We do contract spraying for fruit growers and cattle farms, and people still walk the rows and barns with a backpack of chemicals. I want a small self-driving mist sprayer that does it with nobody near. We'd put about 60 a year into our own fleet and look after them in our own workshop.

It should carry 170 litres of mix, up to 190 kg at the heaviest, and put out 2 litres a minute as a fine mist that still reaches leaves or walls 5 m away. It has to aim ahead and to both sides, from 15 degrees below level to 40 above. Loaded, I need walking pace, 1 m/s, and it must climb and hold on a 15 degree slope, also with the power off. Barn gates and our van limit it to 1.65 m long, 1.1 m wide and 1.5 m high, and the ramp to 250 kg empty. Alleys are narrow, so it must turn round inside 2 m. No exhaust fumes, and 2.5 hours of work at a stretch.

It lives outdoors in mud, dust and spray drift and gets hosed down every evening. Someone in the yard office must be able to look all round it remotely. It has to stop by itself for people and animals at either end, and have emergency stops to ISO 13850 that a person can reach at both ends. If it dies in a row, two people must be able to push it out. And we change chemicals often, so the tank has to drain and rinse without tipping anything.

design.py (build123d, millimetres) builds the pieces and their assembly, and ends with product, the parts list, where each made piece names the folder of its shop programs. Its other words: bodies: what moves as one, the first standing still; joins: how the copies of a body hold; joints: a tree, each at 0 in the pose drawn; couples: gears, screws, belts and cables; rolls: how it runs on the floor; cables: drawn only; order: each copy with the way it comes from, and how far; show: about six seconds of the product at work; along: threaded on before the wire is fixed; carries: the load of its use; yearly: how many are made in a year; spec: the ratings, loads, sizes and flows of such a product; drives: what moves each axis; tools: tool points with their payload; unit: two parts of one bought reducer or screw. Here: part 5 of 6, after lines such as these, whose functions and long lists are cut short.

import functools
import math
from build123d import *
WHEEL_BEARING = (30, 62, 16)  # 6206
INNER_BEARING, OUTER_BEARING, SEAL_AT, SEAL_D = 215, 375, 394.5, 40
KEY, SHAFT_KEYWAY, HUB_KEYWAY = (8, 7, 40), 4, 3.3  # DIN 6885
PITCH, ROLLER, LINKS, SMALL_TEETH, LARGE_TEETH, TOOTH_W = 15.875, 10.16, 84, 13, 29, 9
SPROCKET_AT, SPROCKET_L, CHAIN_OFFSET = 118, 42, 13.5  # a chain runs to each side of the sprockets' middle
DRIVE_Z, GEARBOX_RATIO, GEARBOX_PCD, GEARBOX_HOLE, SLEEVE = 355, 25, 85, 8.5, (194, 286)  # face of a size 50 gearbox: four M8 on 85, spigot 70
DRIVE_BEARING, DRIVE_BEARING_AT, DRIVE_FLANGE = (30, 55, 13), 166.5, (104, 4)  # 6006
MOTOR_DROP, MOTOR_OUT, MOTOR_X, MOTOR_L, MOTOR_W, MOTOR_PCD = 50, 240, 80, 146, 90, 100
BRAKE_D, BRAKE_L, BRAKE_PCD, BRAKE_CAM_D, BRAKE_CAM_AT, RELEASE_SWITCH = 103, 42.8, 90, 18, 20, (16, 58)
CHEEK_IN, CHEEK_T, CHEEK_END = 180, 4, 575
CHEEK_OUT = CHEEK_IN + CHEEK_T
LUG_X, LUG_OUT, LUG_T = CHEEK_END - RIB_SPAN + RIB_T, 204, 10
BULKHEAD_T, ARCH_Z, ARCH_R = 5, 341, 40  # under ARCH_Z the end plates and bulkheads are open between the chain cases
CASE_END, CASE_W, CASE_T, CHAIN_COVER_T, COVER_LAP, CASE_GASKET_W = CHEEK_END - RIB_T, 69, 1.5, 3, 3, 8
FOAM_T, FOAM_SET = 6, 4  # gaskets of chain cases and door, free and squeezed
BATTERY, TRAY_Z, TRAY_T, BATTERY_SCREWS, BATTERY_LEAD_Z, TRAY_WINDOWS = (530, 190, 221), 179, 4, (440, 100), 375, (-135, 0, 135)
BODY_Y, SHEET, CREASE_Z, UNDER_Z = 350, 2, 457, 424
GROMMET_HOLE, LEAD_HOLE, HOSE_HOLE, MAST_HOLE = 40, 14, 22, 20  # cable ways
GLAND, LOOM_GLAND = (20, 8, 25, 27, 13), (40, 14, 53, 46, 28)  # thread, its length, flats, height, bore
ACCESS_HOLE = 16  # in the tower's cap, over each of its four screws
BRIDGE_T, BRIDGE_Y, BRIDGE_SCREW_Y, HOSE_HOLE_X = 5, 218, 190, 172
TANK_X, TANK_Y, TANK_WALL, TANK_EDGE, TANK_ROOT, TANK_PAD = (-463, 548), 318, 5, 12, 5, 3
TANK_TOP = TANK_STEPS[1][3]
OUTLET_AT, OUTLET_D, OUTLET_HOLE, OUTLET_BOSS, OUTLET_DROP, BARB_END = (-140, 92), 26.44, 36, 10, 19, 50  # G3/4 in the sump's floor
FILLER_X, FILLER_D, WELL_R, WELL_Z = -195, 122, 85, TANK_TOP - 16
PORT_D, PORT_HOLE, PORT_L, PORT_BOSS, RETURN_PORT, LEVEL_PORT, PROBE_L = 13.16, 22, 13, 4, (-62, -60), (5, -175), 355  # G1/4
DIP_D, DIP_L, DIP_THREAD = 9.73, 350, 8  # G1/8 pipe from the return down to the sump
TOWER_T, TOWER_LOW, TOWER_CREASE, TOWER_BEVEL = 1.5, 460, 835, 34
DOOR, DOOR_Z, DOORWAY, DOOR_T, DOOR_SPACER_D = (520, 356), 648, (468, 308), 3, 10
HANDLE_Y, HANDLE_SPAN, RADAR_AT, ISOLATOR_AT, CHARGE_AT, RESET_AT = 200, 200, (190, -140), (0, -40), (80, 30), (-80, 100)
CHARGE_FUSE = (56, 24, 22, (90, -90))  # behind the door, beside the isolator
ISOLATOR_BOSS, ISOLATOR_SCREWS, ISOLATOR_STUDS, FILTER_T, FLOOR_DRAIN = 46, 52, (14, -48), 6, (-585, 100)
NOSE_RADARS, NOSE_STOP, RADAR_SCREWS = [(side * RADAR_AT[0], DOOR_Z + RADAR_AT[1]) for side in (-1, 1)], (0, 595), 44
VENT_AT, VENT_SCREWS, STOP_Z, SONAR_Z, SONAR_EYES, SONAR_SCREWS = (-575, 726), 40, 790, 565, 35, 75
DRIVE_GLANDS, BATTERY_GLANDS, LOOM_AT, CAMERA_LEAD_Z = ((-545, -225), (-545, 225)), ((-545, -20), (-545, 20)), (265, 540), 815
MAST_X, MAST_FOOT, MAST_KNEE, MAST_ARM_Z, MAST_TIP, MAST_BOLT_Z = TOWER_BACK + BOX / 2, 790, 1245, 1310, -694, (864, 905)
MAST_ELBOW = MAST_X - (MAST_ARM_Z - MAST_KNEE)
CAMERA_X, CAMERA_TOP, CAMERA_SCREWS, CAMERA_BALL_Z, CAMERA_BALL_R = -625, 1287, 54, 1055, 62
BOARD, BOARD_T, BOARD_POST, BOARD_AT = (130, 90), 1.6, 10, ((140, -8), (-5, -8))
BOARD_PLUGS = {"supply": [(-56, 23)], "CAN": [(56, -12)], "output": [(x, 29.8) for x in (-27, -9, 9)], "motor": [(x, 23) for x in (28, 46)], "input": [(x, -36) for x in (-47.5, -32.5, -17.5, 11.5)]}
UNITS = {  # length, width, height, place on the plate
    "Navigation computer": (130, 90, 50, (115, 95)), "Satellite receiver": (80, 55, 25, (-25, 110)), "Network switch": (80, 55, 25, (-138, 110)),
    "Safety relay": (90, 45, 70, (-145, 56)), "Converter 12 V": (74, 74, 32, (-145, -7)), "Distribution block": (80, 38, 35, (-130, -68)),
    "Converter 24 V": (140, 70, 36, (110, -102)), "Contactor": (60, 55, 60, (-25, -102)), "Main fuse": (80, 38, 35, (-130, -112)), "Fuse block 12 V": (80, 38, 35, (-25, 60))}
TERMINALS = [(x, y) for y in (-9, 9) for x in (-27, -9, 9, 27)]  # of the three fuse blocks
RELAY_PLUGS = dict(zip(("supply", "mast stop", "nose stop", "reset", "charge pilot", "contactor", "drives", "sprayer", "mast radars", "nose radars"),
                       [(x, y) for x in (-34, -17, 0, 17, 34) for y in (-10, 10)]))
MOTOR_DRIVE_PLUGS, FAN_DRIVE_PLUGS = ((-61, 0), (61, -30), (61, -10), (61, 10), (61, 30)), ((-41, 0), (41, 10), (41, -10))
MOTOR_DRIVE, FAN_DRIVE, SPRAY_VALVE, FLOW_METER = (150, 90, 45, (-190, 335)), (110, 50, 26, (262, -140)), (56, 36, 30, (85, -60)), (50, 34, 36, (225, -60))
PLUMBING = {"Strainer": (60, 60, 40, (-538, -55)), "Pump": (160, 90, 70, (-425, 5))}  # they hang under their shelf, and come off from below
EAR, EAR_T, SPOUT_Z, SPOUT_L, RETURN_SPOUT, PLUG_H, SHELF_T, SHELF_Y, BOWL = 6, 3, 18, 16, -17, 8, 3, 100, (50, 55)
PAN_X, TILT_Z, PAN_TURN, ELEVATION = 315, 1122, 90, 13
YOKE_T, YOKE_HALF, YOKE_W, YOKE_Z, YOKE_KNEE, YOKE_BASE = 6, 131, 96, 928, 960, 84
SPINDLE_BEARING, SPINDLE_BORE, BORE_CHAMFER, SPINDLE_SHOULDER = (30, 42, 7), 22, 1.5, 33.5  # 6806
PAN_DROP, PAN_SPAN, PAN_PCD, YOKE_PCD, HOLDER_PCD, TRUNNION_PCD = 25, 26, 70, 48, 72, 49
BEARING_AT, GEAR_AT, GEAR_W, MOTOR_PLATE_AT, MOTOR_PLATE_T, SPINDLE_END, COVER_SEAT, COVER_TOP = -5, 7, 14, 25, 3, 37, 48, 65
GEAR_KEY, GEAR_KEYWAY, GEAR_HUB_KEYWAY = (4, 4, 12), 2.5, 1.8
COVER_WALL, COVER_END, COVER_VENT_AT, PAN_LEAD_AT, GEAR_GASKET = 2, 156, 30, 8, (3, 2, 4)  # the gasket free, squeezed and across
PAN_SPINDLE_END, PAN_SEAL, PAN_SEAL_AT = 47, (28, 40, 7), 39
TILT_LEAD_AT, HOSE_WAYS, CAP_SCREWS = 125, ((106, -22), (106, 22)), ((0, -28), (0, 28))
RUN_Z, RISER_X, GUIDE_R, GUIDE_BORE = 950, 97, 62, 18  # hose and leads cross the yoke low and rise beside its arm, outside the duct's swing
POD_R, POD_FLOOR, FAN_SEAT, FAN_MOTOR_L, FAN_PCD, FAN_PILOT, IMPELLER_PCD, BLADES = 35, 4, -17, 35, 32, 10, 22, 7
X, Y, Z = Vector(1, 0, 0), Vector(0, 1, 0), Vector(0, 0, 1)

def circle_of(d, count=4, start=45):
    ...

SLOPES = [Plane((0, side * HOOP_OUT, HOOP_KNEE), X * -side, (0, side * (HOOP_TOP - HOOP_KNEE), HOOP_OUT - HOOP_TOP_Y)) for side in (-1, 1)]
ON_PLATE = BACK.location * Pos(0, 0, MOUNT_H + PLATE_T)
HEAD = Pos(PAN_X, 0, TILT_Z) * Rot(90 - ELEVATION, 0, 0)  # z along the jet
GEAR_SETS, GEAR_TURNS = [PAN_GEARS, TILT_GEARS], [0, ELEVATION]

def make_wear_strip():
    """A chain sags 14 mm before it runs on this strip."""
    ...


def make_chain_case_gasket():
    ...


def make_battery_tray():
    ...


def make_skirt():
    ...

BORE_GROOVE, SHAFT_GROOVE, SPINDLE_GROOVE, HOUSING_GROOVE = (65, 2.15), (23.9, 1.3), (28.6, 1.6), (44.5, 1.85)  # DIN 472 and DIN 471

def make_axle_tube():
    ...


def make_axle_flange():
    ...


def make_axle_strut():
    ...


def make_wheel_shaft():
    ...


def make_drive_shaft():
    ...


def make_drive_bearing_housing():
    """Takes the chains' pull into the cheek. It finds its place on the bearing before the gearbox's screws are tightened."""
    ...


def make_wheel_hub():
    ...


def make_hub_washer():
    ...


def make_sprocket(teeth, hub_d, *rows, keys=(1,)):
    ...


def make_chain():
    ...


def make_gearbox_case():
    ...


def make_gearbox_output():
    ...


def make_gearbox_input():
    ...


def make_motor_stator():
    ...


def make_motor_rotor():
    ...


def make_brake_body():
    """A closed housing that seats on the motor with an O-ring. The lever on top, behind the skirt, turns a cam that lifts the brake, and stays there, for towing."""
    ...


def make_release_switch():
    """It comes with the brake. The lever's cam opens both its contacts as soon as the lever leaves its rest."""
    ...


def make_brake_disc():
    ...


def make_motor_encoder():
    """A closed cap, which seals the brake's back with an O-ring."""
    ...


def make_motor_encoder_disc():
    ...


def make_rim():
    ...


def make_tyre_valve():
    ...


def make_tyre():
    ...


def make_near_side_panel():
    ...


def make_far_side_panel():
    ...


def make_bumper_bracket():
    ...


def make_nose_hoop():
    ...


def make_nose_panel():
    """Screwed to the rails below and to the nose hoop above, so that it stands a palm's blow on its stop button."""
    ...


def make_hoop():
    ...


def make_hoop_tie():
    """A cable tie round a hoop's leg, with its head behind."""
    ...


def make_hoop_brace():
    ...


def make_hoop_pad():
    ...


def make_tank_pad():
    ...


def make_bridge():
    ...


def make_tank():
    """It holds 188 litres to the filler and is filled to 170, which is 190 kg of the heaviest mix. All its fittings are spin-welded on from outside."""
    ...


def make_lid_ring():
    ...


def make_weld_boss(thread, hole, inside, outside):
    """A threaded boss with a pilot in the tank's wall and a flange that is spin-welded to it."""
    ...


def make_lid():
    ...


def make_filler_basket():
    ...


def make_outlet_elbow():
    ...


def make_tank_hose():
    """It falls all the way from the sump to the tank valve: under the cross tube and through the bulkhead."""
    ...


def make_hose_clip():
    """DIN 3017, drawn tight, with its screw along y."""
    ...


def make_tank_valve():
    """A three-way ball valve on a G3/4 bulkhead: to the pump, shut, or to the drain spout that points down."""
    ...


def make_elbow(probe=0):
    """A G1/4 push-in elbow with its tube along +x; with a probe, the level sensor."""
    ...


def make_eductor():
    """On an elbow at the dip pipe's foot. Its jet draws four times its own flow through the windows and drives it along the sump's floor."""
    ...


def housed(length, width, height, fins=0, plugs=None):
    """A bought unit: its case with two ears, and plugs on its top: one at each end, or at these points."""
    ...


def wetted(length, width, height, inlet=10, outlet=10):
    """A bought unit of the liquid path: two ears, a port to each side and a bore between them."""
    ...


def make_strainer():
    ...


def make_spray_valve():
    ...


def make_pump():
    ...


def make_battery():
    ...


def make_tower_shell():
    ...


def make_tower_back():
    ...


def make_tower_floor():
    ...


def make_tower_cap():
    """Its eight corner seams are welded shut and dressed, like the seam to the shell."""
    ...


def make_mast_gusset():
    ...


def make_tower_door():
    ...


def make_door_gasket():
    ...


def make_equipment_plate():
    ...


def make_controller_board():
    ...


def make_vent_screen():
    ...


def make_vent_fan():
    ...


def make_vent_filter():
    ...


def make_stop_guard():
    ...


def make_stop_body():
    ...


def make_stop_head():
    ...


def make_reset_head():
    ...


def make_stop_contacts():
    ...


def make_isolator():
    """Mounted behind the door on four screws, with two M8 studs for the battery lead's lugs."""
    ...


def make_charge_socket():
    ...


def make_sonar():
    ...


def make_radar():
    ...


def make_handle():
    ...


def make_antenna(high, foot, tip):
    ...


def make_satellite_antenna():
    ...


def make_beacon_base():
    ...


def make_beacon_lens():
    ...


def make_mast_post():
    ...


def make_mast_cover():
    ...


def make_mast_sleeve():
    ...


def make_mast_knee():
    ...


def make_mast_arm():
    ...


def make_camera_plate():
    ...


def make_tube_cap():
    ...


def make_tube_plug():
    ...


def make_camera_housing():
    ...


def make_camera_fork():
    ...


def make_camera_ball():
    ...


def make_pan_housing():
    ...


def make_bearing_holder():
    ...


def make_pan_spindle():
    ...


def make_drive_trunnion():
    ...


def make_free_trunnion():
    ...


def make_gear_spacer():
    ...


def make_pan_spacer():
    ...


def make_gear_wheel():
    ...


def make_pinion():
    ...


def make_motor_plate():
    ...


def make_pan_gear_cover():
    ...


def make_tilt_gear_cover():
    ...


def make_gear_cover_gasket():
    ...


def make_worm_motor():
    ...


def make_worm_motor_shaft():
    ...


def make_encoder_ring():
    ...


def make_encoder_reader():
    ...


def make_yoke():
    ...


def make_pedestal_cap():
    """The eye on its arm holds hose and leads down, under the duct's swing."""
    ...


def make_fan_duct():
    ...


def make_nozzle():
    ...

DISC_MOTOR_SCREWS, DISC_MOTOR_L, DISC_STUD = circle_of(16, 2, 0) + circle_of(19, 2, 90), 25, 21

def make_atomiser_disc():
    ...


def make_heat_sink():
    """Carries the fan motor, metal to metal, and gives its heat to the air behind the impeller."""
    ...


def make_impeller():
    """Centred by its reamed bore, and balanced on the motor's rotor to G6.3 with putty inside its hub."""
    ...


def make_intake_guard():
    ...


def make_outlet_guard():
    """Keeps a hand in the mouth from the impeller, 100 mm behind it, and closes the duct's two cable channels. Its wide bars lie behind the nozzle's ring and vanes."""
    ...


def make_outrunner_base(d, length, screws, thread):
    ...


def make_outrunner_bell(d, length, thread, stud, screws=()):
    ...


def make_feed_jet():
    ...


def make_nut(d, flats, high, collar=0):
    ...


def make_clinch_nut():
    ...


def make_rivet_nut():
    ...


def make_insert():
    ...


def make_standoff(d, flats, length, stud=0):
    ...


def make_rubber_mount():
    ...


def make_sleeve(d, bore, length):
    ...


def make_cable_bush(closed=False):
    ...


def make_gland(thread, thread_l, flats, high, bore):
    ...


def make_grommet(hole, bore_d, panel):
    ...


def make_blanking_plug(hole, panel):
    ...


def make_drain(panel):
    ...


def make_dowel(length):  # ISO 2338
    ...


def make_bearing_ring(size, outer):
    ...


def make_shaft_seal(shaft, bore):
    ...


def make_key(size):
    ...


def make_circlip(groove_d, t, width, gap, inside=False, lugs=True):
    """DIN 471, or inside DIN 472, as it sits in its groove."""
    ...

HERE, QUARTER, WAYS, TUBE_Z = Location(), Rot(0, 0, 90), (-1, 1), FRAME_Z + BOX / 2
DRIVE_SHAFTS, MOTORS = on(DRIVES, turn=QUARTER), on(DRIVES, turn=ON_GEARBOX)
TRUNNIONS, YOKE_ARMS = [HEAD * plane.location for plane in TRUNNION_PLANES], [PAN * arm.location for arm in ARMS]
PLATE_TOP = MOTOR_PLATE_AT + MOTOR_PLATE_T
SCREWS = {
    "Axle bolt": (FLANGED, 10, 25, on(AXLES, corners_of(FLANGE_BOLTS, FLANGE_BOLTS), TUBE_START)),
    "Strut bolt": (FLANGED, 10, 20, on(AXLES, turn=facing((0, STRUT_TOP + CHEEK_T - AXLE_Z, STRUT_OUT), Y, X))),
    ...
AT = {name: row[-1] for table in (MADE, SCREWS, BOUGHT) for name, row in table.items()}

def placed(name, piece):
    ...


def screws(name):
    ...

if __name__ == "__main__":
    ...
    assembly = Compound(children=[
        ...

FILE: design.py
        *placed("Chain case gasket", make_chain_case_gasket()),  # Chain case gasket
        *placed("Wear strip", make_wear_strip()),  # Wear strip
        *placed("Battery tray", make_battery_tray()),  # Battery tray
        *placed("Skirt", make_skirt()),  # Skirt
        *placed("Axle tube", make_axle_tube()),  # Axle tube
        *placed("Axle flange", make_axle_flange()),  # Axle flange
        *placed("Axle strut", make_axle_strut()),  # Axle strut
        *placed("Wheel shaft", make_wheel_shaft()),  # Wheel shaft
        *placed("Drive shaft", make_drive_shaft()),  # Drive shaft
        *placed("Drive bearing housing", make_drive_bearing_housing()),  # Drive bearing housing
        *placed("Wheel hub", make_wheel_hub()),  # Wheel hub
        *placed("Hub washer", make_hub_washer()),  # Hub washer
        *placed("Near side panel", make_near_side_panel()),  # Near side panel
        *placed("Far side panel", make_far_side_panel()),  # Far side panel
        *placed("Bumper bracket", make_bumper_bracket()),  # Bumper bracket
        *placed("Nose hoop", make_nose_hoop()),  # Nose hoop
        *placed("Nose panel", make_nose_panel()),  # Nose panel
        *placed("Hoop", make_hoop()),  # Hoop
        *placed("Hoop brace", make_hoop_brace()),  # Hoop brace
        *placed("Hoop pad", make_hoop_pad()),  # Hoop pad
        *placed("Tank pad", make_tank_pad()),  # Tank pad
        *placed("Stop pad", make_hoop_pad()),  # Stop pad
        *placed("Bridge", make_bridge()),  # Bridge
        *placed("Tank", make_tank()),  # Tank
        *placed("Tower shell", make_tower_shell()),  # Tower shell
        *placed("Tower back", make_tower_back()),  # Tower back
        *placed("Tower floor", make_tower_floor()),  # Tower floor
        *placed("Tower cap", make_tower_cap()),  # Tower cap
        *placed("Mast gusset", make_mast_gusset()),  # Mast gusset
        *placed("Tower door", make_tower_door()),  # Tower door
        *placed("Door gasket", make_door_gasket()),  # Door gasket
        *placed("Equipment plate", make_equipment_plate()),  # Equipment plate
        *placed("Controller board", make_controller_board()),  # Controller board
        *placed("Vent screen", make_vent_screen()),  # Vent screen
        *placed("Stop guard", make_stop_guard()),  # Stop guard
        *placed("Mast post", make_mast_post()),  # Mast post
        *placed("Mast sleeve", make_mast_sleeve()),  # Mast sleeve
        *placed("Mast cover", make_mast_cover()),  # Mast cover
        *placed("Mast knee", make_mast_knee()),  # Mast knee
        *placed("Mast arm", make_mast_arm()),  # Mast arm
        *placed("Camera plate", make_camera_plate()),  # Camera plate
        *placed("Pan housing", make_pan_housing()),  # Pan housing
        *placed("Bearing holder", make_bearing_holder()),  # Bearing holder
        *placed("Pan spindle", make_pan_spindle()),  # Pan spindle
        *placed("Drive trunnion", make_drive_trunnion()),  # Drive trunnion
        *placed("Free trunnion", make_free_trunnion()),  # Free trunnion
        *placed("Gear spacer", make_gear_spacer()),  # Gear spacer
        *placed("Pan spacer", make_pan_spacer()),  # Pan spacer
        *placed("Gear wheel", make_gear_wheel()),  # Gear wheel
        *placed("Pinion", make_pinion()),  # Pinion
        *placed("Motor plate", make_motor_plate()),  # Motor plate
        *placed("Pan gear cover", make_pan_gear_cover()),  # Pan gear cover
        *placed("Tilt gear cover", make_tilt_gear_cover()),  # Tilt gear cover
        *placed("Gear cover gasket", make_gear_cover_gasket()),  # Gear cover gasket
        *placed("Yoke", make_yoke()),  # Yoke
        *placed("Pedestal cap", make_pedestal_cap()),  # Pedestal cap
        *placed("Fan duct", make_fan_duct()),  # Fan duct
        *placed("Nozzle", make_nozzle()),  # Nozzle
        *placed("Heat sink", make_heat_sink()),  # Heat sink
        *placed("Impeller", make_impeller()),  # Impeller
        *placed("Intake guard", make_intake_guard()),  # Intake guard
        *placed("Outlet guard", make_outlet_guard()),  # Outlet guard
        *placed("Atomiser disc", make_atomiser_disc()),  # Atomiser disc
        *placed("Rivet nut", make_rivet_nut()),  # Rivet nut
        *placed("Rail plug", make_tube_plug()),  # Rail plug
        *placed("Cradle nut", make_clinch_nut()),  # Cradle nut
        *placed("Panel nut", make_clinch_nut()),  # Panel nut
        *placed("Nose hoop nut", make_clinch_nut()),  # Nose hoop nut
        *placed("Nose panel nut", make_clinch_nut()),  # Nose panel nut
        *placed("Chain cover nut", make_clinch_nut()),  # Chain cover nut
        *placed("Strip nut", make_nut(4, 7, 3.2, 1.8)),  # Strip nut
        *placed("Tower nut", make_clinch_nut()),  # Tower nut
        *placed("Hoop nut", make_clinch_nut()),  # Hoop nut
        *placed("Tension nut", make_nut(8, 13, 6.8)),  # Tension nut
        *placed("Wheel bearing outer ring", make_bearing_ring(WHEEL_BEARING, True)),  # Wheel bearing outer ring
        *placed("Wheel bearing inner ring", make_bearing_ring(WHEEL_BEARING, False)),  # Wheel bearing inner ring
        *placed("Bearing circlip", make_circlip(BORE_GROOVE[0], 2, 5.5, 10, inside=True)),  # Bearing circlip
        *placed("Drive bearing outer ring", make_bearing_ring(DRIVE_BEARING, True)),  # Drive bearing outer ring
        *placed("Drive bearing inner ring", make_bearing_ring(DRIVE_BEARING, False)),  # Drive bearing inner ring
        *placed("Shaft seal", make_shaft_seal(SEAL_D, WHEEL_BEARING[1])),  # Shaft seal
        *placed("Hub key", make_key(KEY)),  # Hub key
        *placed("Sprocket key", make_key(KEY)),  # Sprocket key
        *placed("Gearbox key", make_key(KEY)),  # Gearbox key
        *placed("Sprocket circlip", make_circlip(SHAFT_GROOVE[0], 1.2, 3, 3)),  # Sprocket circlip
        *placed("Gearbox circlip", make_circlip(SHAFT_GROOVE[0], 1.2, 3, 3)),  # Gearbox circlip
        *placed("Wheel sprocket", make_sprocket(LARGE_TEETH, 56, -CHAIN_OFFSET, keys=WAYS)),  # Wheel sprocket
        *placed("Drive sprocket", make_sprocket(SMALL_TEETH, 46, -CHAIN_OFFSET, CHAIN_OFFSET)),  # Drive sprocket
        *placed("Chain", make_chain()),  # Chain
        *placed("Gearbox case", make_gearbox_case()),  # Gearbox case
        *placed("Gearbox output", make_gearbox_output()),  # Gearbox output
        *placed("Gearbox input", make_gearbox_input()),  # Gearbox input
        *placed("Motor stator", make_motor_stator()),  # Motor stator
        *placed("Motor rotor", make_motor_rotor()),  # Motor rotor
        *placed("Brake body", make_brake_body()),  # Brake body
        *placed("Brake release switch", make_release_switch()),  # Brake release switch
        *placed("Brake disc", make_brake_disc()),  # Brake disc
        *placed("Motor encoder", make_motor_encoder()),  # Motor encoder
        *placed("Motor encoder disc", make_motor_encoder_disc()),  # Motor encoder disc
        *placed("Motor drive", housed(*MOTOR_DRIVE[:3], fins=7, plugs=MOTOR_DRIVE_PLUGS)),  # Motor drive
        *placed("Battery", make_battery()),  # Battery
        *placed("Rim", make_rim()),  # Rim
        *placed("Tyre", make_tyre()),  # Tyre
        *placed("Tyre valve", make_tyre_valve()),  # Tyre valve
        *placed("Strainer", make_strainer()),  # Strainer
        *placed("Pump", make_pump()),  # Pump
        *placed("Flow meter", wetted(*FLOW_METER[:3], inlet=6, outlet=6)),  # Flow meter
        *placed("Outlet boss", make_weld_boss(OUTLET_D, OUTLET_HOLE, TANK_WALL, OUTLET_BOSS)),  # Outlet boss
        *placed("Outlet elbow", make_outlet_elbow()),  # Outlet elbow
        *placed("Tank valve", make_tank_valve()),  # Tank valve
        *placed("Bulkhead nut", make_nut(OUTLET_D, 36, 9)),  # Bulkhead nut
        *placed("Tank hose", make_tank_hose()),  # Tank hose
        *placed("Hose clip", make_hose_clip()),  # Hose clip
        *placed("Lid ring", make_lid_ring()),  # Lid ring
        *placed("Lid", make_lid()),  # Lid
        *placed("Filler basket", make_filler_basket()),  # Filler basket
        *placed("Return elbow", make_elbow()),  # Return elbow
        *placed("Dip pipe", make_sleeve(DIP_D, 6, DIP_L)),  # Dip pipe
        *placed("Eductor", make_eductor()),  # Eductor
        *placed("Level sensor", make_elbow(probe=PROBE_L)),  # Level sensor
        *placed("Port boss", make_weld_boss(PORT_D, PORT_HOLE, 10, PORT_BOSS)),  # Port boss
        *placed("Spray valve", make_spray_valve()),  # Spray valve
        *placed("Fan drive", housed(*FAN_DRIVE[:3], plugs=FAN_DRIVE_PLUGS)),  # Fan drive
        *placed("Navigation computer", housed(*UNITS["Navigation computer"][:3], fins=7)),  # Navigation computer
        *placed("Satellite receiver", housed(*UNITS["Satellite receiver"][:3])),  # Satellite receiver
        *placed("Network switch", housed(*UNITS["Network switch"][:3])),  # Network switch
        *placed("Safety relay", housed(*UNITS["Safety relay"][:3], plugs=list(RELAY_PLUGS.values()))),  # Safety relay
        *placed("Converter 12 V", housed(*UNITS["Converter 12 V"][:3], fins=5)),  # Converter 12 V
        *placed("Distribution block", housed(*UNITS["Distribution block"][:3], plugs=TERMINALS)),  # Distribution block
        *placed("Converter 24 V", housed(*UNITS["Converter 24 V"][:3], fins=5)),  # Converter 24 V
        *placed("Contactor", housed(*UNITS["Contactor"][:3])),  # Contactor
        *placed("Main fuse", housed(*UNITS["Main fuse"][:3], plugs=TERMINALS)),  # Main fuse
        *placed("Fuse block 12 V", housed(*UNITS["Fuse block 12 V"][:3], plugs=TERMINALS)),  # Fuse block 12 V
        *placed("Rubber mount", make_rubber_mount()),  # Rubber mount
        *placed("Board standoff", make_standoff(3, 5.5, BOARD_POST, 6)),  # Board standoff
        *placed("Gland", make_gland(*GLAND)),  # Gland
        *placed("Gland nut", make_nut(GLAND[0], 26, 6)),  # Gland nut
        *placed("Loom gland", make_gland(*LOOM_GLAND)),  # Loom gland
        *placed("Loom gland nut", make_nut(LOOM_GLAND[0], 50, 9.5)),  # Loom gland nut
        *placed("Door spacer", make_sleeve(DOOR_SPACER_D, 6.4, FOAM_SET)),  # Door spacer
        *placed("Grommet", make_grommet(GROMMET_HOLE, 30, BULKHEAD_T)),  # Grommet
        *placed("Case drain", make_drain(CASE_T)),  # Case drain
        *placed("Chain plug", make_blanking_plug(GROMMET_HOLE, CHEEK_T)),  # Chain plug
        *placed("Cap plug", make_blanking_plug(ACCESS_HOLE, TOWER_T)),  # Cap plug
        *placed("Floor drain", make_drain(SHEET)),  # Floor drain
        *placed("Hoop tie", make_hoop_tie()),  # Hoop tie
        *placed("Mast grommet", make_grommet(LEAD_HOLE, 6, TOWER_T)),  # Mast grommet
        *placed("Bridge grommet", make_grommet(LEAD_HOLE, 8, BRIDGE_T)),  # Bridge grommet
        *placed("Yoke grommet", make_grommet(LEAD_HOLE, 5, YOKE_T)),  # Yoke grommet
        *placed("Hose grommet", make_grommet(HOSE_HOLE, 16, YOKE_T)),  # Hose grommet
        *placed("Pan lead grommet", make_grommet(LEAD_HOLE, 6, COVER_WALL)),  # Pan lead grommet
        *placed("Cover vent", make_blanking_plug(LEAD_HOLE, COVER_WALL)),  # Cover vent
        *placed("Pan seal", make_shaft_seal(*PAN_SEAL[:2])),  # Pan seal
        *placed("Trunnion plug", make_cable_bush(closed=True)),  # Trunnion plug
        *placed("Vent filter", make_vent_filter()),  # Vent filter
        *placed("Vent fan", make_vent_fan()),  # Vent fan
        *placed("Sonar", make_sonar()),  # Sonar
        *placed("Stop button", make_stop_body()),  # Stop button
        *placed("Stop button head", make_stop_head()),  # Stop button head
        *placed("Stop contacts", make_stop_contacts()),  # Stop contacts
        *placed("Reset button", make_stop_body()),  # Reset button
        *placed("Reset button head", make_reset_head()),  # Reset button head
        *placed("Reset contacts", make_stop_contacts()),  # Reset contacts
        *placed("Isolator", make_isolator()),  # Isolator
        *placed("Charge socket", make_charge_socket()),  # Charge socket
        *placed("Panel lock nut", make_nut(22, 27, 5)),  # Panel lock nut
        *placed("Charge fuse", housed(*CHARGE_FUSE[:3])),  # Charge fuse
        *placed("Charge fuse nut", make_nut(4, 7, 3.2, 1.8)),  # Charge fuse nut
        *placed("Radar", make_radar()),  # Radar
        *placed("Handle", make_handle()),  # Handle
        *placed("Tall antenna", make_antenna(215, 13, 9)),  # Tall antenna
        *placed("Short antenna", make_antenna(165, 15, 11)),  # Short antenna
        *placed("Satellite antenna", make_satellite_antenna()),  # Satellite antenna
        *placed("Antenna nut", make_nut(6.35, 8, 2)),  # Antenna nut
        *placed("Beacon base", make_beacon_base()),  # Beacon base
        *placed("Beacon lens", make_beacon_lens()),  # Beacon lens
        *placed("Beacon nut", make_nut(12, 18, 6)),  # Beacon nut
        *placed("Mast nut", make_nut(6, 10, 5.2, 1.8)),  # Mast nut
        *placed("Mast plug", make_tube_plug()),  # Mast plug
        *placed("Mast cap", make_tube_cap()),  # Mast cap
        *placed("Camera housing", make_camera_housing()),  # Camera housing
        *placed("Camera fork", make_camera_fork()),  # Camera fork
        *placed("Camera ball", make_camera_ball()),  # Camera ball
        *placed("Camera nut", make_nut(5, 8, 4.7, 1.8)),  # Camera nut
        *placed("Spindle bearing outer ring", make_bearing_ring(SPINDLE_BEARING, True)),  # Spindle bearing outer ring
        *placed("Spindle bearing inner ring", make_bearing_ring(SPINDLE_BEARING, False)),  # Spindle bearing inner ring

        *placed("Housing circlip", make_circlip(HOUSING_GROOVE[0], 1.75, 3.25, 3, inside=True, lugs=False)),  # Housing circlip
        *placed("Cable bush", make_cable_bush()),  # Cable bush
        *placed("Gear key", make_key(GEAR_KEY)),  # Gear key
        *placed("Gear circlip", make_circlip(SPINDLE_GROOVE[0], 1.5, 3.5, 3)),  # Gear circlip
        *placed("Pan standoff", make_standoff(4, 7, PAN_DROP + MOTOR_PLATE_AT, 6)),  # Pan standoff
        *placed("Tilt standoff", make_standoff(4, 7, MOTOR_PLATE_AT, 6)),  # Tilt standoff
        *placed("Pan dowel", make_dowel(60)),  # Pan dowel
        *placed("Tilt dowel", make_dowel(35)),  # Tilt dowel
        *placed("Gear cover standoff", make_standoff(4, 7, COVER_SEAT - PLATE_TOP, 8)),  # Gear cover standoff
        *placed("Worm motor", make_worm_motor()),  # Worm motor
        *placed("Worm motor shaft", make_worm_motor_shaft()),  # Worm motor shaft
        *placed("Encoder ring", make_encoder_ring()),  # Encoder ring
        *placed("Encoder reader", make_encoder_reader()),  # Encoder reader
        *placed("Stop pin", make_standoff(5, 8, 10, 6)),  # Stop pin
        *placed("Duct insert", make_insert()),  # Duct insert
        *placed("Fan motor stator", make_outrunner_base(62, FAN_MOTOR_L, circle_of(FAN_PCD), 4)),  # Fan motor stator
        *placed("Fan motor rotor", make_outrunner_bell(62, FAN_MOTOR_L, 4, (FAN_PILOT - 0.02, 5), circle_of(IMPELLER_PCD))),  # Fan motor rotor
        *placed("Disc motor stator", make_outrunner_base(28, DISC_MOTOR_L, DISC_MOTOR_SCREWS, 3)),  # Disc motor stator
        *placed("Disc motor rotor", make_outrunner_bell(28, DISC_MOTOR_L, 3, (6, DISC_STUD))),  # Disc motor rotor
        *placed("Disc nut", make_nut(6, 10, 5.2, 1.8)),  # Disc nut
        *placed("Feed jet", make_feed_jet()),  # Feed jet
        *placed("Jet nut", make_nut(6, 10, 5.2, 1.8)),  # Jet nut
        *screws("Axle bolt"),  # Axle bolt
        *screws("Strut bolt"),  # Strut bolt
        *screws("Hub bolt"),  # Hub bolt
        *screws("Wheel bolt"),  # Wheel bolt
        *screws("Tension screw"),  # Tension screw
        *screws("Pinion set screw"),  # Pinion set screw
        *screws("Gearbox screw"),  # Gearbox screw
        *screws("Motor screw"),  # Motor screw
        *screws("Brake screw"),  # Brake screw
        *screws("Encoder screw"),  # Encoder screw
        *screws("Motor drive screw"),  # Motor drive screw
        *screws("Strip screw"),  # Strip screw
        *screws("Chain cover screw"),  # Chain cover screw
        *screws("Battery screw"),  # Battery screw
        *screws("Tray screw"),  # Tray screw
        *screws("Skirt screw"),  # Skirt screw
        *screws("Plumbing screw"),  # Plumbing screw
        *screws("Tower screw"),  # Tower screw
        *screws("Nose screw"),  # Nose screw
        *screws("Nose lip screw"),  # Nose lip screw
        *screws("Panel screw"),  # Panel screw
        *screws("Hoop screw"),  # Hoop screw
        *screws("Bumper screw"),  # Bumper screw
        *screws("Brace screw"),  # Brace screw
        *screws("Bridge screw"),  # Bridge screw
        *screws("Fan drive screw"),  # Fan drive screw
        *screws("Spray valve screw"),  # Spray valve screw
        *screws("Flow meter screw"),  # Flow meter screw
        *screws("Mount screw"),  # Mount screw
        *screws("Plate screw"),  # Plate screw
        *screws("Unit screw"),  # Unit screw
        *screws("Board screw"),  # Board screw
        *screws("Vent screw"),  # Vent screw
        *screws("Sonar screw"),  # Sonar screw
        *screws("Radar screw"),  # Radar screw
        *screws("Isolator screw"),  # Isolator screw
        *screws("Charge fuse screw"),  # Charge fuse screw
        *screws("Handle screw"),  # Handle screw
        *screws("Door screw"),  # Door screw
        *screws("Mast bolt"),  # Mast bolt
        *screws("Mast cover screw"),  # Mast cover screw
        *screws("Camera screw"),  # Camera screw
        *screws("Pan housing screw"),  # Pan housing screw
        *screws("Yoke screw"),  # Yoke screw
        *screws("Pedestal screw"),  # Pedestal screw
        *screws("Trunnion screw"),  # Trunnion screw
        *screws("Holder screw"),  # Holder screw
        *screws("Worm motor screw"),  # Worm motor screw
        *screws("Reader screw"),  # Reader screw
        *screws("Gear cover screw"),  # Gear cover screw
        *screws("Heat sink screw"),  # Heat sink screw
        *screws("Fan motor screw"),  # Fan motor screw
        *screws("Impeller screw"),  # Impeller screw
        *screws("Guard screw"),  # Guard screw
        *screws("Nozzle screw"),  # Nozzle screw
        *screws("Disc motor screw"),  # Disc motor screw
    ])


# ---------------------------------------------------------------- Product
def every(*names):
    return [f"{name}-{k + 1}" for name in names for k in range(len(AT[name]))]


def share(k, lots, *names):
    """The copies of lot k, where each of these pieces comes in equal lots."""
    return [copy for name in names for size in [len(AT[name]) // lots] for copy in every(name)[k * size:(k + 1) * size]]


def place_of(copy):
    name, number = copy.rsplit("-", 1)
    return AT[name][int(number) - 1]


def pointing(place, way=Z):
    return [round(v, 6) + 0 for v in (place * Pos(way)).position - place.position]


def joined(how, guests, hosts):
    """Joins each guest to the host of its lot."""
    return [[guest, hosts[k * len(hosts) // len(guests)], how] for k, guest in enumerate(guests)]


def bridging(how, guests, hosts):
    return [[guest, host, how] for guest in guests for host in hosts]


def fit(copies, travel, way=Z, **words):
    """Steps that bring copies in along a way of their own, one step for each direction."""
    lots = {}
    for copy in [copies] if isinstance(copies, str) else copies:
        lots.setdefault(tuple(pointing(place_of(copy), way)), []).append(copy)
    return [{"put": lot, "from": list(direction), "travel": travel, **words} for direction, lot in lots.items()]


def put(copies, way=None, travel=None, **words):
    return [{"put": [copies] if isinstance(copies, str) else copies, **({"from": list(way), "travel": travel} if way else {}), **words}]


def led(copies, *moves):
    """Brings copies in by straight moves, given from their place outward."""
    return put(copies, path=[list(move) for move in moves])


def bench(name, way, travel, *steps):
    """A group that is built aside and then put in: along one way, or without a travel by several moves."""
    return [{"group": name, "steps": sum(steps, [])}, *(put("@" + name, way, travel) if travel else led("@" + name, *way))]


def screwed(*names, lot=(0, 1)):
    return [step for name in names for step in fit(share(*lot, name), SCREWS[name][2] + 2)]


def bearing(kind, k):
    return [f"{kind} bearing {ring} ring-{k + 1}" for ring in ("outer", "inner")]


OUTWARD = [-Y, Y]
SIDE_NAMES, WHEEL_NAMES, AXIS_NAMES = ("near", "far"), ("near mast wheel", "near nose wheel", "far nose wheel", "far mast wheel"), ("pan", "tilt")
CRADLE_RAILS, SIDE_PANELS = every("Near cradle rail", "Far cradle rail"), every("Near side panel", "Far side panel")


def cheek_steps(k):
    own = lambda *names: share(k, 2, *names)
    return bench(f"{SIDE_NAMES[k]} cheek", -Z, 45, put(own("Cheek")), put(own("Cover spacer", "Axle pad"), -OUTWARD[k], 20), put(own("Chain case rim", "Chain case roof"), -OUTWARD[k], 75),
                 *[put(own(name), OUTWARD[k], 90) for name in ("Axle rib", "Strut bracket", "Tension lug")])


def wheel_keys(k):
    return every("Sprocket key")[2 * k:2 * k + 2]


def axle_steps(k):
    own, out = lambda *names: share(k, 4, *names), OUTWARD[k // 2]
    return [*bench(f"axle {k + 1}", out, 160, put(own("Axle tube")), put(own("Axle flange"), -out, 20), fit(own("Axle strut"), 20), put(f"Bearing circlip-{k + 5}", out, 60),
                   bench(f"wheel shaft {k + 1}", -out, 270, put(own("Wheel shaft")), put(bearing("Wheel", k), -out, 120), fit(wheel_keys(k), 12)),
                   put(bearing("Wheel", k + 4), out, 80), put(f"Bearing circlip-{k + 1}", out, 60), *[led([key], Vector(pointing(place_of(key))) * 5, out * 50) for key in own("Hub key")],
                   put(own("Shaft seal"), out, 60)),
            *put(own("Axle bolt"), out, 270), *screwed("Strut bolt", lot=(k, 4)), *put(own("Wheel hub"), out, 60), *put(own("Hub washer"), out, 20), *screwed("Hub bolt", lot=(k, 4))]


def drive_steps(k):
    own, out, along, side = lambda *names: share(k, 2, *names), OUTWARD[k], pointing(MOTORS[k]), SIDE_NAMES[k]
    return [*bench(f"{side} drive unit", [out * 6, Z * -320], None, put(own("Gearbox case", "Gearbox output", "Gearbox input")), put(own("Motor stator", "Motor rotor"), along, 50),
                   put(own("Motor screw"), along, MOTOR_L + 20), put(own("Brake body", "Brake disc", "Brake release switch"), along, 70), screwed("Brake screw", lot=(k, 2)),
                   put(own("Motor encoder", "Motor encoder disc"), along, 30), screwed("Encoder screw", lot=(k, 2))),
            *bench(f"{side} drive shaft", -out, 206, put(own("Drive shaft")), put(bearing("Drive", k), out, 130), fit([*own("Gearbox key"), f"Sprocket key-{k + 9}"], 12)),
            *put(own("Drive bearing housing"), -out, 70), *put(own("Gearbox screw"), -out, 100),
            *put(own("Gearbox circlip"), out, 10), *put(own("Drive sprocket", "Wheel sprocket"), -out, 60),
            *put([f"Sprocket circlip-{n}" for n in (2 * k + 1, 2 * k + 2, k + 5)], -out, 20), *put(own("Chain"), in_place="opened"),
            *bench(f"{side} chain cover", [-out * 7, Z * -320], None, put(own("Chain cover")), fit(own("Chain cover nut"), 5), put(own("Chain case gasket"), out, 10)), *screwed("Chain cover screw", lot=(k, 2))]


def through_doorway(copies, lift):
    """Brings each copy in through the tower's doorway, and then along its own z."""
    middle = Vector(VENT_AT[0] - 30, 0, DOOR_Z)
    return [step for copy in copies for up in [Vector(pointing(place_of(copy))) * lift] for step in led([copy], up, middle - place_of(copy).position - up, X * -160)]


def gear_steps(k):
    """The gears, motor, encoder and cover of the pan (0) or the tilt (1)."""
    own, out, axis = lambda *names: share(k, 2, *names), pointing(GEAR_SETS[k]), AXIS_NAMES[k].capitalize()
    seals = [] if k else [fit(every("Pan lead grommet"), 10), fit(every("Pan seal"), 70, -Z)]
    return [*put(own("Gear cover gasket"), out, 75), *put(own("Gear spacer"), out, 50), *fit(own("Gear key"), 8), *put(own("Gear wheel"), out, 45), *put(own("Gear circlip"), out, 30),
            *put(every(f"{axis} standoff", f"{axis} dowel"), out, 8),
            *bench(f"{AXIS_NAMES[k]} motor", out, 40, put(own("Motor plate")), put(own("Worm motor", "Worm motor shaft"), out, 20), screwed("Worm motor screw", lot=(k, 2)),
                   put(own("Pinion"), -Vector(out), 15), fit(own("Pinion set screw"), 8), put(own("Encoder reader"), out, 10), screwed("Reader screw", lot=(k, 2))),
            *put(own("Encoder ring", "Gear cover standoff"), out, 22),
            *bench(f"{AXIS_NAMES[k]} cover", out, 100, put(every(f"{axis} gear cover")), fit(own("Cover vent"), 10), *seals), *screwed("Gear cover screw", lot=(k, 2))]


FRAME_STEPS = [
    *put("Frame rail-1"), *put(every("Cross tube"), Y, 20), *put("Frame rail-2", Y, 20), *fit(every("Outrigger"), 20), *cheek_steps(0), *cheek_steps(1),
    *fit(every("Bulkhead"), 270), *put(every("Torsion tube"), X, 185), *fit(every("End plate"), 70), *put(every("Pump shelf"), -Z, 230), *fit(CRADLE_RAILS, 50), *put(every("Skirt hanger", "Chin"), -Z, 60),
    *put(every("Stop post"), Z, 20), *fit(every("Rivet nut", "Rail plug"), 17), *fit(every("Cradle nut"), 5), *put(every("Tank pad"), Z, 10), *fit(every("Stop pad"), 10),
    *[step for k in range(2) for step in put(share(k, 2, "Wear strip"), -OUTWARD[k], 70)], *screwed("Strip screw"),
    *[step for k, nut in enumerate(every("Strip nut")) for step in led([nut], Vector(pointing(place_of(nut))) * 9, OUTWARD[k // 4] * -70)], *fit(every("Case drain"), 20)]
CHASSIS_STEPS = [
    *[step for k in range(4) for step in axle_steps(k)], *drive_steps(0), *drive_steps(1),
    *[step for screw, nut in zip(every("Tension screw"), every("Tension nut")) for step in bench(screw.lower(), pointing(place_of(screw)), 70, put(screw), fit(nut, 75, -Z))],
    *fit(every("Chain plug", "Grommet"), 10), *fit(every("Tank valve"), 50), *fit(every("Bulkhead nut"), 50),
    *fit(every("Motor drive"), 20), *screwed("Motor drive screw"), *fit(every("Skirt"), 40), *screwed("Skirt screw")]
TOWER_STEPS = [
    *bench("tower", Z, 60, put(every("Tower shell")), fit(every("Tower nut"), 6), put(every("Tower floor"), -Z, 20), put(every("Tower back"), X, 20), put(every("Tower cap"), Z, 20),
           put(every("Mast gusset"), Z, 20), put("Mast sleeve-3", Z, 55), through_doorway(every("Gland")[:2] + every("Loom gland"), 40), fit(every("Gland")[2:], 12),
           through_doorway(every("Gland nut")[2:], 30), fit(every("Gland nut")[:2] + every("Loom gland nut"), 15)),
    *put(every("Tower screw"), Z, 440), *fit(every("Cap plug"), 10), *through_doorway(every("Mast grommet", "Floor drain"), 40), *through_doorway(every("Vent filter", "Vent fan", "Sonar"), -40),
    *fit(every("Vent screen"), 10), *screwed("Vent screw", "Sonar screw"), *fit("Stop guard-1", 10), *fit(share(0, 2, "Stop button", "Stop button head"), 20),
    *through_doorway(["Stop contacts-1"], -30), *put(every("Tall antenna", "Short antenna", "Satellite antenna"), Z, 12), *put(every("Beacon base", "Beacon lens"), Z, 15),
    *through_doorway(every("Antenna nut", "Beacon nut"), 30), *fit(every("Rubber mount"), 200), *screwed("Mount screw"),
    *bench("equipment", -X, 200, put(every("Equipment plate")), fit(every(*UNITS, "Board standoff"), 10), screwed("Unit screw"), fit(every("Controller board"), 10), screwed("Board screw")),
    *screwed("Plate screw"), *fit(every("Door gasket"), 10), *fit(every("Door spacer"), 10),
    *bench("door", -X, 60, put(every("Tower door")), fit(every("Charge socket", "Handle") + share(0, 2, "Radar"), 50), fit(every("Isolator"), 35, -Z), fit(every("Panel lock nut"), 50),
           fit(every("Reset button", "Reset button head"), 20), fit(every("Reset contacts"), 20, -Z), fit(every("Charge fuse"), 10),
           screwed("Radar screw", lot=(0, 2)), screwed("Isolator screw", "Handle screw", "Charge fuse screw"), fit(every("Charge fuse nut"), 25)),
    *screwed("Door screw")]
BODY_STEPS = [
    *bench("tank", Z, 500, put(every("Tank")), fit(every("Outlet boss", "Port boss", "Lid ring"), 20), fit(every("Outlet elbow"), 20), put(every("Level sensor"), Z, 370),
           bench("return", Z, 370, put(every("Return elbow")), fit(every("Dip pipe"), 12, -Z)), led(every("Eductor"), Z * -9, Y * 40, Z * 100, (FILLER_X - RETURN_PORT[0] - 20, 20, 0), Z * 300),
           fit(every("Filler basket"), 130), fit(every("Lid"), 20)),
    *put(every("Tank hose"), in_place="threaded"), *put(every("Hose clip"), along="Tank hose-1"),  # both clips are slid on the hose first, and tightened from below
    *bench("battery", -Z, 300, put(every("Battery tray")), put(every("Battery"), Z, 265), screwed("Battery screw")), *screwed("Tray screw"),
    *put(every(*PLUMBING), -Z, 230), *screwed("Plumbing screw"),
    *bench("near panel", -Y, 40, put(SIDE_PANELS[:1]), fit(share(0, 2, "Panel nut"), 5)), *bench("far panel", Y, 40, put(SIDE_PANELS[1:]), fit(share(1, 2, "Panel nut"), 5)),
    *screwed("Panel screw"),
    *bench("nose", X, 110, put(every("Nose panel")), fit(every("Nose panel nut"), 5), fit(share(1, 2, "Radar", "Stop guard"), 10), screwed("Radar screw", lot=(1, 2)),
           fit(share(1, 2, "Stop button", "Stop button head"), 20), fit("Stop contacts-2", 20, -Z)),
    *screwed("Nose screw"), *bench("nose hoop", Z, 160, put(every("Nose hoop")), fit(every("Nose hoop nut"), 5)),
    *put("Bumper bracket-1", -Y, 10), *put("Bumper bracket-2", Y, 10), *screwed("Bumper screw", "Nose lip screw"),
    *[step for k in range(2) for step in bench(f"hoop {k + 1}", Z, 420, put(f"Hoop-{k + 1}"), fit(every("Hoop pad")[k::2] + share(k, 2, "Hoop nut"), 10))], *screwed("Hoop screw"),
    *put("Hoop brace-1", SLOPES[0].z_dir, 10), *put("Hoop brace-2", SLOPES[1].z_dir, 10), *screwed("Brace screw"), *put(every("Hoop tie"), in_place="tied"),
    *bench("mast", [X * 3, Z * 150], None, put(every("Mast post")), fit(every("Mast sleeve")[:2], 45), fit(every("Mast knee"), 20), fit(every("Mast arm"), 20),
           put(every("Camera plate"), -Z, 10), fit(every("Mast plug", "Mast cap"), 25),
           put(every("Camera housing", "Camera fork", "Camera ball"), -Z, 20), screwed("Camera screw"), *[fit(nut, 12) for nut in every("Camera nut")]),
    *screwed("Mast bolt"), *fit(every("Mast nut"), 12), *fit(every("Mast cover"), 10), *screwed("Mast cover screw")]
JET = pointing(HEAD)
CANNON_STEPS = [
    *bench("cannon", Z, 120, put(every("Bridge")), put(every("Pan housing"), Z, 40), screwed("Pan housing screw"), put(bearing("Spindle", 1), Z, 45), put(every("Pan spacer"), Z, 45),
           put(bearing("Spindle", 0), Z, 20), put("Housing circlip-1", Z, 15), put(every("Pan spindle"), Z, 100), fit(every("Cable bush")[:2], 15), gear_steps(0),
           fit(every("Fan drive", "Spray valve", "Flow meter", "Bridge grommet") + ["Stop pin-1"], 10),
           screwed("Fan drive screw", "Spray valve screw", "Flow meter screw"), bench("yoke", Z, 20, put(every("Yoke")), fit(every("Stop pin", "Yoke grommet", "Hose grommet")[1:], 10)),
           screwed("Yoke screw"), put(every("Pedestal cap"), Z, 20), screwed("Pedestal screw"),
           bench("duct", -Y, 260, put(every("Fan duct")), fit(every("Duct insert"), 10), fit(every("Heat sink"), 100, -Z), screwed("Heat sink screw"),
                 fit(every("Fan motor stator", "Fan motor rotor"), 100), screwed("Fan motor screw"),
                 fit(every("Impeller"), 100, -Z), screwed("Impeller screw"), fit(every("Intake guard"), 10, -Z), screwed("Guard screw")),
           fit(every("Drive trunnion", "Free trunnion"), 30), screwed("Trunnion screw"),
           *[bench(f"holder {k + 1}", pointing(YOKE_ARMS[k]), 50, put(f"Bearing holder-{k + 1}"), fit(bearing("Spindle", k + 2), 15, -Z), fit(f"Housing circlip-{k + 2}", 10, -Z)) for k in range(2)],
           screwed("Holder screw"), fit("Gear spacer-3", 12), fit("Gear circlip-3", 8), fit(["Cable bush-3", "Trunnion plug-1"], 15), gear_steps(1), fit(every("Outlet guard"), 10),
           bench("nozzle", JET, 30, put(every("Nozzle")), fit(every("Feed jet"), 45), fit(every("Jet nut"), 150),
                 fit(every("Disc motor stator", "Disc motor rotor"), 30), screwed("Disc motor screw"), fit(every("Atomiser disc"), 25), fit(every("Disc nut"), 15)), screwed("Nozzle screw")),
    *screwed("Bridge screw")]
WHEEL_STEPS = [*[step for k in range(4) for step in put(share(k, 4, "Rim", "Tyre", "Tyre valve"), OUTWARD[k // 2], 140)], *screwed("Wheel bolt")]


def cable(d, finish, *runs):
    """A cable or hose along straight runs with round bends. Each run is (body, corner, corner, ...)."""
    corners, through = [(body, Vector(p)) for body, *points in runs for p in points], []
    legs = [q - p for (_, p), (_, q) in zip(corners, corners[1:])]
    for k, (body, p) in enumerate(corners):
        before, after = legs[max(k - 1, 0)].normalized(), legs[min(k, len(legs) - 1)].normalized()
        reach = 3.15 * d * math.tan(math.radians(before.get_angle(after) / 2))
        for point, way in ((p - before * reach, before), (p + after * reach, after))[:1 + (reach > 0.01)]:
            through.append([body, [round(v, 2) for v in point], [round(v, 4) for v in way]])
    return {"d": d, "finish": finish, "through": through}


def at(frame, *points):
    return [(frame * Pos(*p)).position for p in points]


def plug(name, way=1, level=100):
    """A plug in the tower, and the point where its lead turns to run over the other units."""
    length, _, height, (x, y) = UNITS[name]
    return at(ON_PLATE, *[(x + way * (length / 2 - 14), y, z) for z in (height + PLUG_H, level)])


def lug(name, k, level=100):
    """The same for terminal k of a fuse block, or for the safety relay's plug of that name."""
    _, _, height, (x, y) = UNITS[name]
    u, v = (RELAY_PLUGS if name == "Safety relay" else TERMINALS)[k]
    return at(ON_PLATE, *[(x + u, y + v, z) for z in (height + PLUG_H, level)])


def socket(board, kind, k=0, level=100):
    """The same for a connector of a controller board."""
    return at(place_of(board), *[(*BOARD_PLUGS[kind][k], z) for z in (BOARD_T + 7, level - BOARD_POST)])


def wire(d, start, *rest, finish="black rubber"):
    """A lead on the frame from a plug, by way of any corners, to its end; the end is given from its terminal outward."""
    return cable(d, finish, ("frame", *start, *rest[:-1], *rest[-1][::-1]))


def terminal(copy, z, out, x=0, y=0):
    return at(place_of(copy), (x, y, z), (x, y, z + out))


def to_bridge(x, y, z):
    """Along the far side of the tank, up one of its recesses and over its shoulder."""
    return [(-400, y, z), (x, y, z), (x, 310, 545), (x, 310, 660), (x, 328, 715), (x, 328, 770), (x, 250, 861)]


def from_battery(k):
    """Through the bulkhead and up through a gland in the tower's floor."""
    (x, y), close = BATTERY_GLANDS[k], 6 * WAYS[k]
    return [(-BATTERY[0] / 2 - 6, close, BATTERY_LEAD_Z), (-LUG_X - 30, close, BATTERY_LEAD_Z), (x, y, BATTERY_LEAD_Z), (x, y, 504)]


def to_nose(y, z):
    """Along the far side of the tank, inside the cradle."""
    return [(-400, y, z), (560, y, z)]


def up_the_spindle(u, v, slack, up=0):
    """Round a free loop under the bridge, which reaches slack toward the near side, and up through the pan spindle."""
    return ("frame", (PAN_X + u + 70, -slack, 828), (PAN_X + u + 70, -115 + u, 828), (PAN_X + u, -115 + u, 828), (PAN_X + u, v, 828)), ("yoke", (PAN_X + u, v, RUN_Z + up))


def into_the_duct(u, v, slack, up, aside, *ends):
    """Up through the pan spindle, through the pedestal cap's eye, out through the front grommet of the yoke's free arm and in through its trunnion.
    From the eye on, up and aside give its place in the bundle."""
    (down, front), inside, out = HOSE_WAYS[0], RISER_X - YOKE_HALF - up, 35 - up
    way = ((TILT_Z - RUN_Z - up, front + aside, inside), (down - up, front + aside, inside), (down - up, front + aside, out), (up, aside, out))
    return (*up_the_spindle(u, v, slack, up), ("yoke", *at(YOKE_ARMS[1], *way)), ("cannon", *at(HEAD, (0, -up, aside), *ends)))


(VEHICLE_BOARD, SPRAYER_BOARD), WHITE_HOSE, RED, ISOLATOR_Z = every("Controller board"), "#ecece6 rubber", "#a3261c rubber", DOOR_Z + ISOLATOR_AT[1]
STRAINER_IN, STRAINER_OUT = at(AT["Strainer"][0], *[(0, way * (PLUMBING["Strainer"][1] / 2 + SPOUT_L), SPOUT_Z) for way in WAYS])
PUMP_IN, PUMP_OUT = at(AT["Pump"][0], *[(20 - PLUMBING["Pump"][0] / 2, way * PLUMBING["Pump"][1] / 2, SPOUT_Z) for way in WAYS])
METER_IN, METER_OUT = at(AT["Flow meter"][0], *[(0, way * (FLOW_METER[1] / 2 + SPOUT_L), SPOUT_Z) for way in WAYS])
UPTAKE_X = -350  # the pump's hose and lead rise between bulkhead and cross tube
BAY = [(-630, *LOOM_AT), (-470, *LOOM_AT)]
VALVE_IN, VALVE_RETURN, VALVE_OUT = at(AT["Spray valve"][0], *[(x, way * (SPRAY_VALVE[1] / 2 + SPOUT_L), SPOUT_Z) for x, way in ((0, 1), (RETURN_SPOUT, 1), (0, -1))])
DRIVE_PLUGS = [(MOTOR_DRIVE[3][0] + u, MOTOR_DRIVE[3][1] + v, CHEEK_OUT + MOTOR_DRIVE[2] + PLUG_H) for u, v in MOTOR_DRIVE_PLUGS]
FAN_PLUGS = [terminal("Fan drive-1", FAN_DRIVE[2] + PLUG_H, 47, *p) for p in FAN_DRIVE_PLUGS]
MOTOR_BOX = (MOTOR_X + 40, DRIVE_Z - MOTOR_DROP + MOTOR_W / 2 + 11)
ISOLATOR_LUGS = [at(AT["Isolator"][0], *[(way * (ISOLATOR_STUDS[0] + reach), 0, ISOLATOR_STUDS[1]) for reach in (4, 50)]) for way in WAYS]
PORT_Z = TANK_TOP + PORT_BOSS + 14
CHARGE_FUSE_IN, CHARGE_FUSE_OUT = (terminal("Charge fuse-1", CHARGE_FUSE[2] + PLUG_H, out, way * (CHARGE_FUSE[0] / 2 - 14)) for way, out in ((-1, 20), (1, 36)))
BRAKE_LEADS = (  # diameter, plug of the motor drive, its run's height and distance out, and its end: along the motor, inward and up
    (4, 4, 403, 290, (MOTOR_L + 36, 0, BRAKE_D / 2)), (5, 3, 403, 296, (MOTOR_L + BRAKE_L + 9, 0, 23)), (3, 2, 396, 293, (MOTOR_L + BRAKE_CAM_AT, *RELEASE_SWITCH)))  # coil, encoder, release switch

# Supply rails
#   51.2 V, 125 A, in 25 mm2: battery with its own 150 A fuse, isolator, main fuse, contactor, distribution block. The minus lead goes to the minus bar of the main fuse's holder and on to the distribution block.
#     Ahead of the contactor, two-core leads from that holder: 24 V converter (10 A, 1 mm2), 12 V converter (7.5 A, 1 mm2). No motor hangs there.
#     Charging, 25 A in 4 mm2: from the socket through its own 25 A fuse to the isolator's battery stud, and back by the minus bar. So the vehicle charges switched off.
#     Behind it, two-core leads with signal pairs: each motor drive (50 A, 6 mm2) and both channels of the fan drive (30 A, 4 mm2).
#   24 V, 15 A from its converter, in 1.5 mm2: vehicle board and safety relay; through the relay the contactor's coil, the brakes and the sprayer board with its loads.
#   12 V, 20 A from its converter, in 2.5 mm2 to the fuse block; from there at 4 A each, in 0.5 mm2: computer, receiver, switch with camera, door radars, nose radars.
#   5 V, 1 A on each controller board: sonars, ring encoders, flow meter and level sensor.
# Drivers and inputs
#   Wheel motors (35 A, peaks set to 65 A, which is 160 N m at the drive shaft, 3 x 6 mm2 and Hall cores), brakes, their release switches and encoders: the motor drive of that side, by four leads.
#     The drive cable also brings 24 V, CAN, safe torque off and safe direction, and takes the release switch's two channels back to the safety relay.
#   Fan motor (17 A, 34 A peak, 3 x 2.5 mm2) and disc motor (2 A, 3.8 A peak, 3 x 0.34 mm2): the 40 A and the 6 A channel of the fan drive, through the pan spindle and the free trunnion.
#   Pan and tilt motors: the two bridges of the sprayer board; their ring encoders return on the same cables. Pump and spray valve: its switched outputs. Flow meter and level sensor: its inputs.
#   The pump runs full, at 5 l/min. The regulator holds 2 bar, at which the jet passes 2.3 l/min. The flow meter lies in the jet's line, and the sprayer board pulses the spray valve to its reading;
#     a reading under 80 % of the dose for 3 s (blocked jet, dry tank) stops the vehicle. The other 2.7 to 5 l/min return through the eductor, which stirs 13 l/min or more: 8 % of the tank a minute.
#   Beacon and vent fans: switched outputs of the vehicle board. Sonars: its inputs. Camera motors and encoders: inside the camera, by Ethernet and 12 V in the mast.
#   Radars, two at each end: CAN to the computer and stop contacts to the safety relay, both through the fuse block's terminals. Heading comes from the inertial unit, the wheels and the satellite track.
# Safety relay: each of these has a two-channel input of its own
#   Stop buttons (one at each end), brake release switches and the charge socket's pilot contact: it drops the contactor (wheels, fan and disc), the brakes, the drives' torque, the pump, the pan and the tilt.
#     It stays so, also after switching on, until all of them are closed again and the lit reset button on the door is pressed and let go (ISO 13850, ISO 13849-1). The reset starts nothing: a new command does.
#   Radars of the mast end, and of the nose: a field that is entered stops the vehicle, fan, disc and spray. The drives may then run only away from that end, at 0.3 m/s, until the field is clear.
# The thin leads are cables of several cores, with their return. Each lead to the door has a loop, so that the door comes away far enough to unplug it.
# The leads through the pan spindle are torsion cable. They are laid untwisted at the middle of the pan's range and lie free for 0.7 m, from their loops to the yoke's grommets: 240 degrees a metre. The hose has a swivel at the flow meter.
CABLES = [
    cable(10, RED, ("frame", *from_battery(0), (-650, BATTERY_GLANDS[0][1], 504), (-650, -190, 520), (-650, -190, ISOLATOR_Z), *ISOLATOR_LUGS[1][::-1])),
    cable(10, "black rubber", ("frame", *from_battery(1), (-640, BATTERY_GLANDS[1][1], 504), *lug("Main fuse", 1, 112)[::-1])),
    wire(10, lug("Main fuse", 0, 124), (-655, 175, 700), (-650, 95, 700), (-641, 95, ISOLATOR_Z), ISOLATOR_LUGS[0][:1], finish=RED),
    wire(10, lug("Main fuse", 2, 102), plug("Contactor", -1, 102), finish=RED),
    wire(10, plug("Contactor", 1, 114), lug("Distribution block", 3, 114), finish=RED),
    wire(10, lug("Main fuse", 3, 78), lug("Distribution block", 4, 78)),
    wire(5, at(AT["Isolator"][0], (ISOLATOR_STUDS[0], -4, ISOLATOR_STUDS[1]), (ISOLATOR_STUDS[0], -50, ISOLATOR_STUDS[1])), CHARGE_FUSE_IN, finish=RED),
    wire(5, CHARGE_FUSE_OUT, terminal("Charge socket-1", -28, -41, 5), finish=RED),
    wire(5, lug("Main fuse", 4, 104), (-625, 120, 740), (-625, 5 - CHARGE_AT[0], 740), terminal("Charge socket-1", -28, -39, -5)),
    wire(4, lug("Safety relay", "charge pilot"), (-640, 120, 770), (-640, -CHARGE_AT[0], 770), terminal("Charge socket-1", -28, -22, y=6)),
    wire(5, lug("Safety relay", "reset"), (-622, 190, 790), (-622, -RESET_AT[0], 800), terminal("Reset contacts-1", -43, -24)),
    *[wire(6, lug("Main fuse", k, 90), plug(name, -1, 90)) for k, name in ((7, "Converter 24 V"), (6, "Converter 12 V"))],
    *[wire(6, plug("Converter 24 V", 1), end) for end in (socket(VEHICLE_BOARD, "supply"), lug("Safety relay", "supply"))],
    wire(6, lug("Safety relay", "sprayer"), socket(SPRAYER_BOARD, "supply")),
    *[wire(5, start, lug("Distribution block", k)) for k, start in ((5, lug("Safety relay", "drives")), (6, plug("Navigation computer", 1)))],
    wire(8, plug("Converter 12 V", 1, 88), lug("Fuse block 12 V", 0, 88)),
    *[wire(5, lug("Fuse block 12 V", k), plug(name, way)) for k, name, way in ((5, "Navigation computer", -1), (3, "Satellite receiver", -1), (4, "Network switch", -1))],
    *[wire(5, lug("Fuse block 12 V", k), lug("Safety relay", name)) for k, name in ((1, "mast radars"), (2, "nose radars"))],
    *[wire(4, plug("Navigation computer", 1, 95), plug(name, 1, 95)) for name in ("Satellite receiver", "Network switch")],
    *[wire(4, plug("Navigation computer", 1, 95), socket(board, "CAN", 0, 95)) for board in (VEHICLE_BOARD, SPRAYER_BOARD)],
    wire(4, lug("Safety relay", "contactor"), plug("Contactor", 1)),
    wire(5, lug("Safety relay", "mast stop"), terminal("Stop contacts-1", -43, -20)),
    wire(5, lug("Safety relay", "nose stop"), *BAY, *to_nose(341, 486), (590, 250, NOSE_STOP[1]), terminal("Stop contacts-2", -43, -26)),
    *[wire(3, plug("Network switch", 1), terminal(copy, -8, -40)) for copy in every("Tall antenna", "Short antenna")],
    wire(3, plug("Satellite receiver", 1), terminal("Satellite antenna-1", -8, -40)),
    wire(4, socket(VEHICLE_BOARD, "output"), terminal("Beacon base-1", -12, -40)),
    *[wire(3, socket(VEHICLE_BOARD, "output", k), (-630, math.copysign(250, place_of(copy).position.Y), VENT_AT[1]), terminal(copy, 0, -40)) for k, copy in enumerate(every("Vent fan"), 1)],
    *[wire(4, socket(VEHICLE_BOARD, "input", k), terminal(copy, -22, -20)) for k, copy in enumerate(every("Sonar"))],
    wire(5, lug("Fuse block 12 V", 7), (-640, 0, 800), (-640, RADAR_AT[0], 800), terminal("Radar-1", 0, -50, y=2)),
    wire(5, lug("Fuse block 12 V", 6), *BAY, *to_nose(341, 463), (600, 270, NOSE_RADARS[1][1]), terminal("Radar-4", 0, -50, y=2)),
    *[wire(4, terminal(a, 0, -22, y=-2.5), terminal(b, 0, -22, y=-2.5)) for a, b in (share(k, 2, "Radar") for k in range(2))],
    wire(6, plug("Network switch", -1), (-630, 0, CAMERA_LEAD_Z), (MAST_X + 10, 0, CAMERA_LEAD_Z), (MAST_X + 10, 0, MAST_KNEE - 40), (MAST_X, 0, MAST_KNEE), (MAST_ELBOW, 0, MAST_ARM_Z), terminal("Camera housing-1", 0, MAST_ARM_Z - CAMERA_TOP)),
